Hi, we need a short straight feeder length of busbar trunking for the 2,000 A range. It's the make-up piece contractors order when a run from transformer to switchboard, or up a riser, doesn't come out in full lengths. No tap-offs. 400 V three-phase, full neutral, half-size earth. Count on 1,000 a year at a works cost under €900; the conductors will eat a good part of that. Two fitters handle it, so 60 kg at most.

It has to fit the joint packs, joint covers and hangers we already sell. Overall length is 1,050 mm, of which the joint takes the last 110 at each end; the outline is 130 wide by 294 high. The pack takes two banks of flat contacts standing on edge, 122 mm apart, all 110 high. In each bank L1, L2, L3 and N are 4 thick at 17.5 pitch, and earth is 2 thick, 14.5 beyond N. They're bare for the last 45 mm and stop 3 mm short of the overall length. The pack's earth slots take 3 mm plates, 294 high and 85 apart inside, the near one 11.5 from L1's centre. The joint covers, top and bottom, each need two M6 threads 104 apart, 12.5 mm back from where the joint starts.

It must pass IEC 61439-6: 1,000 V insulation, 8 kV impulse, 65 kA for 1 s with 143 kA peak, IP54 once jointed, and 900 N from somebody standing on it. Keep losses under 400 W at full load and the outside within 40 K of a 35 °C plant room, dusty and with the odd drip. We're an ordinary switchgear works: welding, machining, punching, laser, folding, plating, painting, winding. Castings, mouldings, extrusions, rubber and fasteners come from the usual suppliers.

**Design reasoning**

**What the joint leaves open**

The joint fixes both ends, so I start there. Taking 110 mm off each end leaves an 830 mm housing. Each pole has two contacts of 110 x 4, one in each tier, so a bar carries 1,000 A. With fully rounded edges a bar has 437 mm², a pole 873 mm², and the density is 2.3 A/mm².

Copper at 80 °C gives about 25.7 microhm a phase, and 3 x 2,000² x 25.7 microhm = 308 W. With skin and proximity effect I allow 330 W. Aluminium of the same section has about 1.6 times the resistance and would lose over 500 W against a limit of 400, so the bars are copper. They weigh 37 kg, which leaves 23 kg for everything else.

In a fault each tier sees half the peak, 71.5 kA. Wide strips close together repel with μ0·I²/2h = 29 N per mm of run; fringing at a 5 mm pitch brings that to about 26 N/mm. This load sizes the housing.

**Air or film between the bars**

I could run the bars straight through at the joint's 17.5 pitch, and they would fit the 130 width. The force is then still about 21 N/mm, on bars that bend about their 4 mm thickness. At 200 MPa they need insulating supports every 180 mm or so. Their heat has to cross air, and on a riser the trunking becomes an open shaft.

So I lay the bars face to face with only film between them, let the housing back them up, and fan them out beyond its mouth. Each live bar gets two layers of 0.25 mm polyester film; a single epoxy coat would have nothing behind a pinhole. That puts 1.0 mm between live bars. L1 lies beside an earthed wall, so a 0.5 mm liner goes there too. N has only its own wrap towards the earth bar. That stays open until the impulse test; if it fails there, a liner must go in here too. The stack is 0.5 + 4 x 5 + 2 = 22.5 mm thick.

The fan starts 424 mm from the middle and takes 32 mm. L1 moves 22.75 mm sideways, at about 35°. The 8 mm centreline radius leaves 6 mm inside the bend of a 4 mm bar. No live bar has a hole. All bars are tinned for their contacts.

**Keeping the stack clamped**

Film settles, so the stack needs a spring. Through bolts would pierce live bars. Leaf springs under pressure plates add pieces to every tier, and the €900 aim speaks against them. An extruded wall can be its own spring: a crown costs nothing per piece once it is in the die.

Each tier therefore has two channels, webs to the stack and flanges outward. The side channel's 4 mm web has a 0.4 mm crown inside. Flattened on its 113 mm span, at a mean thickness of 4.27 mm, it presses with 384·E·I·δ/(5·L⁴) = 0.086 MPa, or 7.8 kN over 825 mm. The 4.5 mm of film in the stack may settle by 2%, or 0.09 mm, which leaves about 6 kN. If the crown also comes 0.2 mm low, 2.1 kN remain. The profile is drawn free, so its crown overlaps the liner by 0.4 mm until it is pressed flat.

The same web takes the fault. 26 N/mm over 110 mm is 0.236 MPa; on a 113 mm span that bends a 4 mm web to 141 MPa, against a proof stress of 170 for 6063-T6. A 3.5 mm web would see 185. Folded mild steel needs 3.1 mm webs, and even with 1.5 mm rails the section comes to about 61 kg.

The flanges are riveted to a cover on one side and a middle rail on the other. In pre-drilled 6.6 mm holes a 6.4 mm rivet lets each channel slip 0.2 mm, and two of those eat the whole crown. So rails and flanges are drilled together while a press holds the crown flat, and I use structural blind rivets that fill their holes. At 240 mm pitch a rivet carries 240 x 26/2 = 3.1 kN, or 97 MPa. The heads are countersunk and lie 0.2 mm under the surface, because the two middle rails meet back to back.

The earth channel is flat inside. Its earth bar is bolted to bare metal by four clinch studs, and a strip without ribs outside seats their conical washers. This costs a second die, but a crown there would spoil the contact.

**Closing the mouths**

Every flange has a groove for sealant, 2.5 mm from the web's inner face. Channels and middle rails stop 2.5 mm short of the covers' ends, and a rubber profile closes that gap. It grips the flange of each joint side plate, and its 2.4 mm bead is squeezed by 0.6 mm on the ends of the webs, right where the grooves come out. Its sloping nose also stops L1 from sliding after less than a millimetre. Moulded fillers close the 2.5 to 3 mm between the edges of the stack and the rails.

The cover's lips reach 28 mm outward and form a trough. An end block in each end of it carries the M6 threads for the joint cover and the side plate. Water in the trough leaves through 12 mm holes, outside the sealed duct.

**How the pieces are made**

Four extruded aluminium profiles, about 1,650 m of each a year, easily carry their dies. They ask for even walls, here 3 and 4 mm, and rounded corners. Bars are drawn flat, sawn, pressed to their offsets and tinned. The film is folded and taped on; the liner is die cut. Side plates are laser cut with one bend, in 5052-H32, with a 4 mm inside radius on 3 mm sheet. End blocks are sawn from 6061-T6 bar and milled with through threads. The fillers are moulded in EPDM with a flat back as parting face. Rivets, studs, M6 screws, washers and nuts are bought.

**Building it up**

The earth bar is bolted into its channel, then N, L3, L2 and L1 are laid on it in a comb fixture. The lined side channel follows, and a press holds its crown flat. Then come fillers, sealant, cover and middle rail, and still in the press the tier is drilled and riveted. Two tiers are bolted back to back. End blocks slide into the covers and are screwed down, and last come the side plates with their seals.

**Check against the brief**

- Joint, hanger and joint cover sizes: met; 1,050 x 130 x 294 overall, with contacts, plates and threads where asked.
- Full neutral, half earth: met; 873 and 440 mm², and at the earth bar's stud holes the bolted aluminium web makes up for the copper lost.
- Mass: met, about 51 kg against 60.
- Loss: 330 W by calculation; to be tested.
- Housing rise: about 260 W arises inside the housing. Some 1.2 m² of surface at 4 W/m²K, plus radiation from the 0.7 m² envelope at 5.3 W/m²K, sheds 8.5 W/K, so about 31 K. To be tested.
- Insulation and impulse: the smallest air gap at a bare contact is 9.5 mm, L1 to side plate, against 8 mm for 8 kV. Creepage along the wraps is over 50 mm. The film is to be tested.
- 65 kA for 1 s: 74 A/mm² heats the copper by about 36 K, to some 116 °C, within the film's 130 °C. To be tested.
- 143 kA peak: to be tested. This is the tightest point. The earth web's stud holes lie on the line of greatest bending, so their edges see more than 141 MPa; the bolted earth bar helps by an amount I haven't counted. A hole roughly doubles the stress at its edge, which would pass the 170 MPa proof stress locally. Web, holes and bar have to be worked out together before release, and the strip without ribs made thicker if they don't hold.
- 900 N: on one lip near an end, about 100 MPa in the cover; to be tested.
- IP54 once jointed: to be tested.
- Riser use: 2.1 kN of clamp on two faces at a friction of 0.15 holds 630 N, against 181 N of bars in a tier. The opposite web gives a little too, so the clamp is to be tested.
- Cost: not costed, so the €900 isn't shown; copper, profiles and assembly hours have to be priced first. The sprung web, shared profiles, common M6 hardware and sawn blocks serve it.

The weak spot I accept: a riveted tier can't be opened, only exchanged whole. The crown is still open: once the film has settled, one that is 0.31 mm low leaves no clamp at all. The extruder has to confirm that he can hold it within 0.2 mm before the die is cut; otherwise the crown must be made higher.

design.py (build123d, millimetres) builds the pieces and their assembly, and ends with product, the parts list, where each made piece names the folder of its shop programs. Its other words: bodies: what moves as one, the first standing still; joins: how the copies of a body hold; order: each copy with the way it comes from, and how far; set: formed after fitting; part_of: the larger machine; carries: the load of its use; yearly: how many are made in a year; spec: the ratings, loads, sizes and flows of such a product; tools: tool points with their payload.

FILE: design.py
"""Two-tier sandwich busway, straight feeder section: 2000 A, three phases, neutral and half earth."""
from math import atan2, degrees, radians, tan

from build123d import *


# Housing: x through the bar stack, y along the run
WIDTH, HEIGHT, LENGTH = 130, 294, 830
WALL = 3
EDGE_R, ROOT_R = 0.5, 0.8
HOOK_W, HOOK_H = 2, 2.5  # return at the tip of each lip
COVER_LIP = 34
MIDDLE_LIP = 12
WEB = 4  # of the channels
CROWN = 0.4  # inside the side channel's web, which springs back as the film settles
FLANGE_X = 44  # edge of the side flanges, from the middle
RIB_PITCH, RIB_R, RIB_H, RIB_COUNT = 2.5, 0.8, 0.5, 43
LAND = 18  # strip without ribs under the earth channel's washers

# Seals
SEAM_X, SEAM_R = 2.5, 1  # sealant groove along each flange, from the web's inner face
END_GAP = 2.5  # channels and middle rails stop short of the side plates, to take the mouth seals
SEAL_W, SEAL_JAW, SEAL_BEAD_R = 6, 1.5, 1.2  # mouth seal
SEAL_SQUEEZE, SEAL_GRIP = 0.6, 0.4  # of its bead on the webs, of its slot on the flange

# End blocks
BLOCK_L, BLOCK_W, BLOCK_H = 122, 25, 25
NOTCH_W, NOTCH_H = 2, 3.5

# Joint side plates
PLATE_T, PLATE_BEND_R, PLATE_CORNER_R = 3, 4, 8
PLATE_GAP = 85  # between the two plates of an end
PLATE_H = HEIGHT  # flush with the end blocks, for the joint covers
PLATE_REACH = 110
PLATE_FLANGE = 32.5  # presses the mouth seal on the ends of the webs
PLATE_SLOT = 9  # takes up the tolerance of the housing's height

# Conductors and insulation
BAR_W, BAR_T = 110, 4
EARTH_T, EARTH_EDGE_R = 2, 0.5
BAR_END = LENGTH / 2 + 107
FAN_START, FAN_RUN, FAN_R = LENGTH / 2 + 9, 32, 8
TONGUE_PITCH, FIRST_TONGUE_X, EARTH_TONGUE_X = 17.5, -31, 36
BARE = 45  # contact length of a tongue
FILM = 0.5  # two layers of 0.25
LINER_W, LINER_L, LINER_T = BAR_W, LENGTH + 12, 0.5  # runs on past the side plates' flanges
FILLER_L, FILLER_SQUEEZE, FILLER_CUP = 10, 0.6, 1.2

# Fasteners
SCREW_D, SCREW_HOLE = 6, 6.6
SCREW_L, BOLT_L = 16, 20
WASHER_T, SPRING_T, NUT_H = 1.6, 1.6, 5.2
STUD_L, CONE_T = 15, 1.5  # earth studs and their conical washers
RIVET_D, RIVET_L, RIVET_HOLE = 6.4, 16, 6.6
RIVET_HEAD_D, RIVET_SINK_D = 10, 10.4  # the head lies just under the rail's face
BULB_D, BULB_H = 9, 4
RIVET_X, RIVET_PITCH, RIVET_COUNT = 32, 240, 4
OPEN_HOLE = 12  # drains the rails; the section is lifted in slings round its housing
HOLE_X = 52
INNER_HOLE_Y = LENGTH / 2 - 58
PLATE_SCREW_X = 26

# Worked out
POLES = ["L1", "L2", "L3", "N"]
WRAPPED_T = BAR_T + 2 * FILM
STACK = LINER_T + len(POLES) * WRAPPED_T + EARTH_T
WEB_X = STACK / 2
BODY_L = LENGTH - 2 * END_GAP
COVER_BACK = BLOCK_H + WALL  # the face that the side flanges lie on
CHANNEL_H = HEIGHT / 2 - WALL - COVER_BACK
RIB_Z = [(i - (RIB_COUNT - 1) / 2) * RIB_PITCH for i in range(RIB_COUNT)]
SEAL_L = HEIGHT - 2 * COVER_BACK + 1  # tight between the covers
TIER_Z = [COVER_BACK + CHANNEL_H / 2, HEIGHT - COVER_BACK - CHANNEL_H / 2]
BLOCK_Y = (LENGTH - BLOCK_W) / 2
PLATE_X = PLATE_GAP / 2 + PLATE_T
PLATE_SCREW_Z = (HEIGHT - BLOCK_H) / 2
BODY_X = {pole: -STACK / 2 + LINER_T + (i + 0.5) * WRAPPED_T for i, pole in enumerate(POLES)}
BODY_X["Earth"] = (STACK - EARTH_T) / 2
TONGUE_X = {pole: FIRST_TONGUE_X + i * TONGUE_PITCH for i, pole in enumerate(POLES)}
TONGUE_X["Earth"] = EARTH_TONGUE_X
OFFSET = {pole: TONGUE_X[pole] - BODY_X[pole] for pole in BODY_X}
RIVET_Y = [(i - (RIVET_COUNT - 1) / 2) * RIVET_PITCH for i in range(RIVET_COUNT)]
RIVETS = [(s * RIVET_X, y) for s in (-1, 1) for y in RIVET_Y]
END_HOLES = [(s * HOLE_X, e * BLOCK_Y) for e in (-1, 1) for s in (-1, 1)]
INNER_HOLES = [(s * HOLE_X, e * INNER_HOLE_Y) for e in (-1, 1) for s in (-1, 1)]
COVER_HOLES = [(SCREW_HOLE, END_HOLES), (OPEN_HOLE, INNER_HOLES)]
MIDDLE_HOLES = [(OPEN_HOLE, END_HOLES), (SCREW_HOLE, INNER_HOLES)]
CHANNEL_RIVETS = [(RIVET_X - WEB_X, y) for y in RIVET_Y]
STUD_Y = RIVET_Y  # the earth studs stand level with the rivets
COVER_OUTSIDE, MIDDLE_OUTSIDE = Pos(0, 0, -WALL) * Rot(0, 180, 0), Pos()  # the faces that are riveted from

LOW_LEFT = (Align.MIN, Align.MIN)
LOW_RIGHT = (Align.MAX, Align.MIN)
ON_BASE = (Align.CENTER, Align.CENTER, Align.MIN)


def rail_section(lip, above):
    """A web under z = 0 with a hooked lip at each edge, `lip` high, of which `above` lies over z = 0."""
    with BuildSketch() as section:
        with Locations((0, -WALL)):
            Rectangle(WIDTH / 2, WALL, align=LOW_LEFT)
        with Locations((WIDTH / 2, above - lip)):
            Rectangle(WALL, lip, align=LOW_RIGHT)
            Rectangle(WALL + HOOK_W, HOOK_H, align=LOW_RIGHT)
        mirror(about=Plane.YZ)
        fillet(section.vertices(), EDGE_R)
    return section.sketch


def cover_section():
    return rail_section(COVER_LIP, COVER_LIP - COVER_BACK)


def middle_section():
    return rail_section(MIDDLE_LIP, 0)


def channel_section(rib_heights):
    """A ribbed web, its inner face on x = 0, with two flanges that are grooved for sealant."""
    with BuildSketch() as section:
        Rectangle(FLANGE_X - WEB_X, CHANNEL_H, align=(Align.MIN, Align.CENTER))
        with Locations((WEB, 0)):
            Rectangle(FLANGE_X, CHANNEL_H - 2 * WALL, align=(Align.MIN, Align.CENTER), mode=Mode.SUBTRACT)
        with Locations(*[(WEB + RIB_H - RIB_R, z) for z in rib_heights]):
            Circle(RIB_R)
        heels, roots, *_, tips = section.vertices().group_by(Axis.X)
        fillet(roots, ROOT_R)
        fillet(heels + tips, EDGE_R)
        with Locations((SEAM_X, 0)), GridLocations(0, CHANNEL_H, 1, 2):
            Circle(SEAM_R, mode=Mode.SUBTRACT)
    return section.sketch


def side_section():
    """A leaf spring, drawn free with its crown in the liner. Riveted flat, it clamps the stack with about 8 kN."""
    with BuildSketch() as section:
        add(channel_section(RIB_Z))
        with BuildLine():
            crown = ThreePointArc((0, BAR_W / 2), (-CROWN, 0), (0, -BAR_W / 2))
            Line(crown @ 1, crown @ 0)
        make_face()
    return section.sketch


def earth_section():
    # Flat inside, where the earth bar is bolted on
    return channel_section([z for z in RIB_Z if abs(z) > LAND / 2])


def profile(section, length, holes):
    """An extrusion along y, drilled along z."""
    with BuildPart() as part:
        with BuildSketch(Plane.XZ):
            add(section)
        extrude(amount=length / 2, both=True)
        for d, places in holes:
            with Locations(*places):
                Hole(d / 2)
    return part.part


def rail(section, length, holes, outside):
    """A profile whose rivets lie flush in its outer face."""
    with BuildPart() as part:
        add(profile(section, length, holes))
        with Locations(outside), Locations(*RIVETS):
            CounterSinkHole(RIVET_HOLE / 2, RIVET_SINK_D / 2, counter_sink_angle=90)
    return part.part


def make_cover():
    return rail(cover_section(), LENGTH, COVER_HOLES, COVER_OUTSIDE)


def make_middle_rail():
    return rail(middle_section(), BODY_L, MIDDLE_HOLES, MIDDLE_OUTSIDE)


def make_side_channel():
    return profile(side_section(), BODY_L, [(RIVET_HOLE, CHANNEL_RIVETS)])


def make_earth_channel():
    with BuildPart() as channel:
        add(profile(earth_section(), BODY_L, [(RIVET_HOLE, CHANNEL_RIVETS)]))
        with Locations(Plane.YZ), Locations(*[(y, 0) for y in STUD_Y]):
            Hole(SCREW_HOLE / 2)
    return channel.part


def make_end_block():
    """Bears on the cover at z = 0. The outer halves of its upright threads take the joint cover's screws."""
    with BuildPart() as block:
        Box(BLOCK_L, BLOCK_W, BLOCK_H, align=ON_BASE)
        with Locations((0, 0, BLOCK_H - NOTCH_H)), GridLocations(BLOCK_L - NOTCH_W, 0, 2, 1):
            Box(NOTCH_W, BLOCK_W, NOTCH_H, align=ON_BASE, mode=Mode.SUBTRACT)
        with GridLocations(2 * HOLE_X, 0, 2, 1):
            Hole(SCREW_D / 2)
        with Locations(Plane.XZ * Pos(0, BLOCK_H / 2)), GridLocations(2 * PLATE_SCREW_X, 0, 2, 1):
            Hole(SCREW_D / 2)
    return block.part


def make_side_plate():
    """Its outer face lies on x = 0, and its flange bears on the end blocks at y = 0."""
    with BuildPart() as plate:
        with BuildSketch() as section:
            Rectangle(PLATE_T, PLATE_REACH, align=(Align.MIN, Align.MAX))
            Rectangle(PLATE_FLANGE, PLATE_T, align=(Align.MIN, Align.MAX))
            fillet(section.vertices().sort_by_distance((0, 0))[0], PLATE_BEND_R + PLATE_T)
            fillet(section.vertices().sort_by_distance((PLATE_T, -PLATE_T))[0], PLATE_BEND_R)
        extrude(amount=PLATE_H / 2, both=True)
        fillet(plate.edges().filter_by(Axis.X).group_by(Axis.Y)[0], PLATE_CORNER_R)
        with BuildSketch(Plane.XZ), Locations((PLATE_X - PLATE_SCREW_X, 0)), GridLocations(0, 2 * PLATE_SCREW_Z, 1, 2):
            SlotOverall(PLATE_SLOT, SCREW_HOLE, rotation=90)
        extrude(amount=PLATE_T, mode=Mode.SUBTRACT)
    return plate.part


def fan_angle(pole):
    return degrees(atan2(abs(OFFSET[pole]), FAN_RUN))


def bar_path(pole, end):
    """A bar's centre line: straight through the housing, then two opposite bends out to each tongue."""
    half = [(0, FAN_START), (OFFSET[pole], FAN_START + FAN_RUN), (OFFSET[pole], end)]
    with BuildLine() as path:
        FilletPolyline(*[(x, -y) for x, y in reversed(half)], *half, radius=FAN_R)
    return path.line


def make_bar(pole):
    """Round-edged flat copper; its tongues fit the maker's own joint pack (IEC 61439-6)."""
    # Tinned all over, the sawn tips too
    with BuildPart() as bar:
        with BuildSketch(Plane.XZ.offset(BAR_END)), Locations((OFFSET[pole], 0)):
            if pole == "Earth":
                RectangleRounded(EARTH_T, BAR_W, EARTH_EDGE_R)
            else:
                SlotOverall(BAR_W, BAR_T, rotation=90)
        sweep(path=bar_path(pole, BAR_END))
        if pole == "Earth":  # holes for its clinch studs
            with Locations(Plane.YZ), Locations(*[(y, 0) for y in STUD_Y]):
                Hole(SCREW_D / 2)
    return bar.part


def make_wrap(pole):
    """Polyester film over the body and the bends of a live bar."""
    with BuildPart() as wrap:
        with BuildSketch(Plane.XZ.offset(BAR_END - BARE)), Locations((OFFSET[pole], 0)):
            SlotOverall(BAR_W + 2 * FILM, WRAPPED_T, rotation=90)
            SlotOverall(BAR_W, BAR_T, rotation=90, mode=Mode.SUBTRACT)
        sweep(path=bar_path(pole, BAR_END - BARE))
    return wrap.part


def make_liner():
    # Film on the web beside L1, a second barrier to the earthed housing
    with BuildPart() as liner:
        with BuildSketch():
            Rectangle(LINER_W, LINER_L)
        extrude(amount=LINER_T)
    return liner.part


def make_end_filler():
    # Cups the edges of bars and liner, and seals the mouth of the housing beside them
    floor = (CHANNEL_H - BAR_W) / 2 + FILLER_SQUEEZE  # from its back to the copper
    with BuildPart() as filler:
        with BuildSketch(Plane.XZ):
            Rectangle(STACK, floor - FILM + FILLER_CUP, align=(Align.CENTER, Align.MIN))
            with Locations(*[(BODY_X[pole], floor + BAR_T / 2) for pole in POLES]):
                Circle(WRAPPED_T / 2, mode=Mode.SUBTRACT)
            with Locations((STACK / 2, floor)):
                Rectangle(EARTH_T, FILLER_CUP, align=LOW_RIGHT, mode=Mode.SUBTRACT)
            with Locations((-STACK / 2, floor)):
                Rectangle(LINER_T, FILLER_CUP, align=LOW_LEFT, mode=Mode.SUBTRACT)
        extrude(amount=FILLER_L / 2, both=True)
    return filler.part


def make_mouth_seal():
    """Lies on the stack at x = 0 and grips the edge of a side plate's flange, whose back is at y = 0."""
    # Its bead seals on the ends of the webs; its nose backs the outer bar's bend and stops it lengthwise
    slope, inner_r = radians(fan_angle("Earth")), FAN_R - EARTH_T / 2
    knee = (0, LENGTH / 2 - FAN_START + EARTH_T / 2 * tan(slope / 2))
    with BuildPart() as seal:
        with BuildSketch() as section:
            Polygon((0, SEAL_JAW), knee, (-SEAL_W, knee[1] - SEAL_W / tan(slope)), (-SEAL_W, SEAL_JAW), align=None)
            fillet(section.vertices().sort_by_distance(knee)[0], inner_r)
            fillet(section.vertices().group_by(Axis.X)[0], EDGE_R)
            with Locations((WEB_X + PLATE_FLANGE - PLATE_X, -PLATE_T / 2)):
                Rectangle(SEAL_W, PLATE_T - SEAL_GRIP, align=(Align.MAX, Align.CENTER), mode=Mode.SUBTRACT)
            with Locations((-SEAM_X, END_GAP + SEAL_SQUEEZE - SEAL_BEAD_R)):
                Circle(SEAL_BEAD_R)
        extrude(amount=SEAL_L / 2, both=True)
    return seal.part


def make_screw(length):
    """ISO 4762 M6, its head on z = 0."""
    with BuildPart() as screw:
        Cylinder(5, 6, align=ON_BASE)
        chamfer(screw.edges().sort_by(Axis.Z)[-1], 0.5)
        with BuildSketch(Plane.XY.offset(6)):
            RegularPolygon(2.5, 6, major_radius=False)
        extrude(amount=-3.3, mode=Mode.SUBTRACT)
        with BuildSketch():
            Circle(SCREW_D / 2)
        extrude(amount=-length)
    return screw.part


def make_washer():
    """ISO 7089 M6."""
    with BuildPart() as washer:
        Cylinder(6, WASHER_T, align=ON_BASE)
        Hole(3.2)
    return washer.part


def make_spring_washer():
    """DIN 127 B M6, pressed flat."""
    with BuildPart() as washer:
        Cylinder(5.9, SPRING_T, arc_size=352, align=None)
        Hole(3.2)
    return washer.part


def make_conical_washer():
    """DIN 6796 M6, pressed flat."""
    with BuildPart() as washer:
        Cylinder(7, CONE_T, align=ON_BASE)
        Hole(3.2)
    return washer.part


def make_stud():
    """Self-clinching M6 stud, its head flush with z = 0."""
    with BuildPart() as stud:
        Cylinder(SCREW_D / 2, STUD_L, align=ON_BASE)
        chamfer(stud.edges().sort_by(Axis.Z)[-1], 0.6)
    return stud.part


def make_nut():
    """ISO 4032 M6."""
    with BuildPart() as nut:
        with BuildSketch():
            RegularPolygon(5, 6, major_radius=False)
        extrude(amount=NUT_H)
        Hole(SCREW_D / 2)
    return nut.part


def make_rivet():
    """A countersunk structural blind rivet as set, under z = 0: it fills its hole, and its bulb bears on the flange."""
    head, shank, bulb, grip = RIVET_HEAD_D / 2, RIVET_HOLE / 2, BULB_D / 2, 2 * WALL
    top = head - RIVET_SINK_D / 2
    with BuildPart() as rivet:
        with BuildSketch(Plane.XZ) as section:
            Polygon((0, top), (0, -grip - BULB_H), (bulb, -grip - BULB_H), (bulb, -grip), (shank, -grip),
                    (shank, top - head + shank), (head, top), align=None)
            fillet(section.vertices().sort_by_distance((bulb, -grip - BULB_H))[0], 3)
        revolve()
    return rivet.part


if __name__ == "__main__":
    cover, middle_rail = make_cover(), make_middle_rail()
    side_channel, earth_channel = make_side_channel(), make_earth_channel()
    block, plate, liner = make_end_block(), make_side_plate(), make_liner()
    filler, seal = make_end_filler(), make_mouth_seal()
    bars = {pole: make_bar(pole) for pole in BODY_X}
    wraps = {pole: make_wrap(pole) for pole in POLES}
    screw, bolt, nut = make_screw(SCREW_L), make_screw(BOLT_L), make_nut()
    washer, spring_washer, conical_washer = make_washer(), make_spring_washer(), make_conical_washer()
    rivet, stud = make_rivet(), make_stud()

    centre = Pos(0, 0, HEIGHT / 2)
    over = Rot(0, 180, 0)
    halves = [centre, centre * over]  # lower, upper
    covers = [half * Pos(0, 0, COVER_BACK - HEIGHT / 2) for half in halves]
    plates = [centre * end * side * Pos(-PLATE_X, -LENGTH / 2, 0)
              for end in (Rot(), Rot(0, 0, 180)) for side in (Rot(), over)]
    fillers = [Pos(0, e * (BODY_L - FILLER_L) / 2, z) * edge * Pos(0, 0, -CHANNEL_H / 2)
               for z in TIER_Z for edge in (Rot(), Rot(180, 0, 0)) for e in (-1, 1)]
    riveted = [face for at, half in zip(covers, halves) for face in (at * COVER_OUTSIDE, half * MIDDLE_OUTSIDE)]
    studs = [Pos(WEB_X - EARTH_T, y, z) * Rot(0, 90, 0) for z in TIER_Z for y in STUD_Y]
    stud_seats = [at * Pos(0, 0, EARTH_T + WEB) for at in studs]
    block_seats = [at * Pos(x, y) for at in covers for x, y in END_HOLES]
    plate_seats = [at * Pos(PLATE_X - PLATE_SCREW_X, -PLATE_T, s * PLATE_SCREW_Z) * Rot(90, 0, 0)
                   for at in plates for s in (-1, 1)]
    bolt_seats = [centre * Pos(x, y, WALL) for x, y in INNER_HOLES]
    nut_seats = [centre * Pos(x, y, -WALL) * over for x, y in INNER_HOLES]
    head_seats = block_seats + plate_seats + bolt_seats
    on_washer, on_spring = Pos(0, 0, WASHER_T), Pos(0, 0, WASHER_T + SPRING_T)

    assembly = Compound(children=[
        *[at * cover for at in covers],  # Cover
        *[half * middle_rail for half in halves],  # Middle rail
        *[Pos(-WEB_X, 0, z) * Rot(0, 0, 180) * side_channel for z in TIER_Z],  # Side channel
        *[Pos(WEB_X, 0, z) * earth_channel for z in TIER_Z],  # Earth channel
        *[Pos(BODY_X["L1"], 0, z) * bars["L1"] for z in TIER_Z],  # L1 bar
        *[Pos(BODY_X["L2"], 0, z) * bars["L2"] for z in TIER_Z],  # L2 bar
        *[Pos(BODY_X["L3"], 0, z) * bars["L3"] for z in TIER_Z],  # L3 bar
        *[Pos(BODY_X["N"], 0, z) * bars["N"] for z in TIER_Z],  # N bar
        *[Pos(BODY_X["Earth"], 0, z) * bars["Earth"] for z in TIER_Z],  # Earth bar
        *[Pos(BODY_X["L1"], 0, z) * wraps["L1"] for z in TIER_Z],  # L1 wrap
        *[Pos(BODY_X["L2"], 0, z) * wraps["L2"] for z in TIER_Z],  # L2 wrap
        *[Pos(BODY_X["L3"], 0, z) * wraps["L3"] for z in TIER_Z],  # L3 wrap
        *[Pos(BODY_X["N"], 0, z) * wraps["N"] for z in TIER_Z],  # N wrap
        *[Pos(-STACK / 2, 0, z) * Rot(0, 90, 0) * liner for z in TIER_Z],  # Liner
        *[at * filler for at in fillers],  # End filler
        *[at * Pos(0, e * BLOCK_Y, -WALL) * over * block for at in covers for e in (-1, 1)],  # End block
        *[at * plate for at in plates],  # Joint side plate
        *[at * Pos(PLATE_X - WEB_X, 0) * seal for at in plates],  # Mouth seal
        *[at * Pos(x, y) * rivet for at in riveted for x, y in RIVETS],  # Rivet
        *[at * stud for at in studs],  # Earth stud
        *[at * conical_washer for at in stud_seats],  # Conical washer
        *[at * washer for at in head_seats + nut_seats],  # Washer
        *[at * on_washer * spring_washer for at in head_seats],  # Spring washer
        *[at * on_spring * screw for at in block_seats + plate_seats],  # Screw
        *[at * on_spring * bolt for at in bolt_seats],  # Rail bolt
        *[at * on_washer * nut for at in nut_seats],  # Nut
        *[at * Pos(0, 0, CONE_T) * nut for at in stud_seats],  # Earth nut
    ])

UP, DOWN, LEFT, RIGHT, NEAR, FAR = [0, 0, 1], [0, 0, -1], [-1, 0, 0], [1, 0, 0], [0, -1, 0], [0, 1, 0]
GREY = "#53585f paint"
FAULT_N_PER_MM = 26  # on an outer bar, at 71.5 kA peak in its tier


def put(piece, numbers, way, travel):
    return {"put": [f"{piece}-{n}" for n in numbers], "from": way, "travel": travel}


def screwed(numbers, way):
    return [put(piece, numbers, way, 25) for piece in ("Washer", "Spring washer", "Screw")]


def group(name, *steps):
    return {"group": name, "steps": list(steps)}


def tier(n, outward, inward):
    """One stack, laid into its earth channel on a comb fixture, then shut, riveted and flash-tested as a unit."""
    studs, first_rivet = range(4 * n - 3, 4 * n + 1), 16 * n - 15
    # The earth bar is bolted to the bare web, with contact grease between them and under the washers
    steps = [{"put": [f"Earth channel-{n}"]},
             group(f"earth bar {n}", {"put": [f"Earth bar-{n}"]}, put("Earth stud", studs, LEFT, 20)),
             {"put": [f"@earth bar {n}"], "from": LEFT, "travel": 60},
             put("Conical washer", studs, RIGHT, 20), put("Earth nut", studs, RIGHT, 20)]
    for pole in reversed(POLES):
        steps += [group(f"{pole} of tier {n}",
                        {"put": [f"{pole} bar-{n}"]}, {"put": [f"{pole} wrap-{n}"], "in_place": "wound"}),
                  {"put": [f"@{pole} of tier {n}"], "from": LEFT, "travel": 60}]
    steps += [group(f"lined channel {n}", {"put": [f"Side channel-{n}"]}, put("Liner", [n], RIGHT, 20)),
              {"put": [f"@lined channel {n}"], "from": LEFT, "travel": 60},
              put("End filler", [4 * n - 3, 4 * n - 2], DOWN, 20), put("End filler", [4 * n - 1, 4 * n], UP, 20),
              # A press flattens the crown on the stack, however thick that is. Only then are rails and flanges
              # drilled together and riveted from outside; the rivets fill their holes, so the joint has no play.
              put("Cover", [n], outward, 40), put("Middle rail", [n], inward, 40),
              put("Rivet", range(first_rivet, first_rivet + 8), outward, 20),
              put("Rivet", range(first_rivet + 8, first_rivet + 16), inward, 20)]
    return group(f"tier {n}", *steps)


def side_plate(n, side, end):
    """The plate with its seal goes in beside the tongues, then sideways until the seal meets the stacks."""
    return [group(f"side plate {n}", {"put": [f"Joint side plate-{n}"]}, put("Mouth seal", [n], [-side, 0, 0], 20)),
            {"put": [f"@side plate {n}"], "path": [[30 * side, 0, 0], [0, 120 * end, 0]]}]


product = {
    "name": "Two-tier sandwich busway, straight feeder section, 2000 A",
    "yearly": 1000,
    "pieces": {
        "Cover": {"folder": "cover", "material": "aluminium 6063-T6", "finish": GREY},
        "Middle rail": {"folder": "middle_rail", "material": "aluminium 6063-T6", "finish": GREY},
        "Side channel": {"folder": "side_channel", "material": "aluminium 6063-T6", "finish": GREY},
        "Earth channel": {"folder": "earth_channel", "material": "aluminium 6063-T6", "finish": GREY},
        **{f"{pole} bar": {"folder": f"{pole.lower()}_bar", "material": "copper ETP", "finish": "tin"}
           for pole in BODY_X},
        **{f"{pole} wrap": {"folder": f"{pole.lower()}_wrap", "material": "insulation winding",
                            "finish": "#ece8d8 plastic"} for pole in POLES},
        "Liner": {"folder": "liner", "material": "polyester film", "finish": "#ece8d8 plastic"},
        "End filler": {"folder": "end_filler", "material": "rubber EPDM", "finish": "dark grey rubber"},
        "Mouth seal": {"folder": "mouth_seal", "material": "rubber EPDM", "finish": "black rubber"},
        "End block": {"folder": "end_block", "material": "aluminium 6061-T6", "finish": "aluminium"},
        "Joint side plate": {"folder": "side_plate", "material": "aluminium 5052-H32", "finish": "aluminium"},
        "Rivet": {"bought": f"countersunk structural blind rivet {RIVET_D}x{RIVET_L}, hole-filling",
                  "material": "steel", "finish": "zinc steel", "grams": 4, "set": True},
        "Earth stud": {"bought": f"STUD M6x{STUD_L}", "finish": "zinc steel"},
        "Conical washer": {"bought": "conical spring washer DIN 6796 M6", "material": "spring steel",
                           "finish": "zinc steel", "grams": 1.4},
        "Earth nut": {"bought": "ISO4032 M6", "finish": "zinc steel"},
        "Washer": {"bought": "ISO7089 M6", "finish": "zinc steel"},
        "Spring washer": {"bought": "spring lock washer DIN 127 B 6", "material": "spring steel",
                          "finish": "zinc steel", "grams": 0.8},
        "Screw": {"bought": f"ISO4762 M6x{SCREW_L}", "finish": "zinc steel"},
        "Rail bolt": {"bought": f"ISO4762 M6x{BOLT_L}", "finish": "zinc steel"},
        "Nut": {"bought": "ISO4032 M6", "finish": "zinc steel"},
    },
    "bodies": {"section": ["Cover-1"]},
    "joins": [
        # The riveted webs clamp liner, wraps and bars; the liner's adhesive back only places it
        *[[f"Liner-{n}", f"Side channel-{n}", "glue"] for n in (1, 2)],
        *[[f"Earth stud-{i + 1}", f"Earth bar-{i // len(STUD_Y) + 1}", "press"] for i in range(2 * len(STUD_Y))],
        # Beads of MS polymer sealant: in the flanges' grooves, between the tiers, and behind the end blocks
        *[[f"{channel} channel-{n}", f"{rail}-{n}", "glue"]
          for n in (1, 2) for channel in ("Side", "Earth") for rail in ("Cover", "Middle rail")],
        ["Middle rail-1", "Middle rail-2", "glue"],
        *[[f"End block-{i + 1}", f"Cover-{i // 2 + 1}", "glue"] for i in range(4)],
        # The fillers are squeezed and bedded in sealant, which also shuts the cusps between the wraps
        *[[f"End filler-{2 * i + n}", rail, "glue"]
          for i, rail in enumerate(["Cover-1", "Middle rail-1", "Middle rail-2", "Cover-2"]) for n in (1, 2)],
    ],
    "order": [
        tier(1, DOWN, UP), {"put": ["@tier 1"]},
        tier(2, UP, DOWN), {"put": ["@tier 2"], "from": UP, "travel": 40},
        put("Washer", range(17, 21), UP, 25),
        put("Spring washer", range(17, 21), UP, 25),
        put("Rail bolt", range(1, 5), UP, 25),
        put("Washer", range(21, 25), DOWN, 15),
        put("Nut", range(1, 5), DOWN, 15),
        put("End block", [1, 3], NEAR, 130),
        put("End block", [2, 4], FAR, 130),
        *screwed(range(1, 5), UP),
        *screwed(range(5, 9), DOWN),
        *side_plate(1, -1, -1), *side_plate(2, 1, -1), *side_plate(3, 1, 1), *side_plate(4, -1, 1),
        *screwed(range(9, 13), NEAR),
        *screwed(range(13, 17), FAR),
    ],
    "carries": [{"on": ["Cover-2"], "newtons": 900}],  # IEC 61439-6 heavy mechanical load, 90 kg
    "part_of": "busway run",
    "spec": {
        "volts": 400, "amps": 2000, "hz": 50, "ka": 65, "bil_kv": 8, "watts_lost": 330, "cooling": "AN",
        "ip": 54,  # of a jointed run; the tongues are open until joint pack and joint covers are on
        "loads": [
            # 143 kA peak drives both webs of a tier apart at once, evenly and for milliseconds
            {"on": "Earth channel-1", "newtons": FAULT_N_PER_MM * LENGTH, "way": RIGHT},
            {"on": "Side channel-1", "newtons": FAULT_N_PER_MM * LENGTH, "way": LEFT},
            {"on": "Joint side plate-1", "newtons": 150, "way": RIGHT,  # a fitter's hand, toward the tongues
             "at": [-PLATE_X, -BAR_END, HEIGHT / 2]},
        ],
        "size": [WIDTH, LENGTH + 2 * PLATE_REACH, HEIGHT], "grams": 51200,
        "mates": [*[[f"{pole} bar-1", f"joint tongue {BAR_W}x{BAR_T}"] for pole in POLES],
                  ["Earth bar-1", f"joint tongue {BAR_W}x{EARTH_T}"], ["End block-1", "M6"],
                  ["Joint side plate-1", f"joint side plate {PLATE_H}x{PLATE_T}"]],
        "swap": {"pull": DOWN, "grip": "Cover-1", "release": "joint pack bolts", "live": False, "tools": True},
    },
}
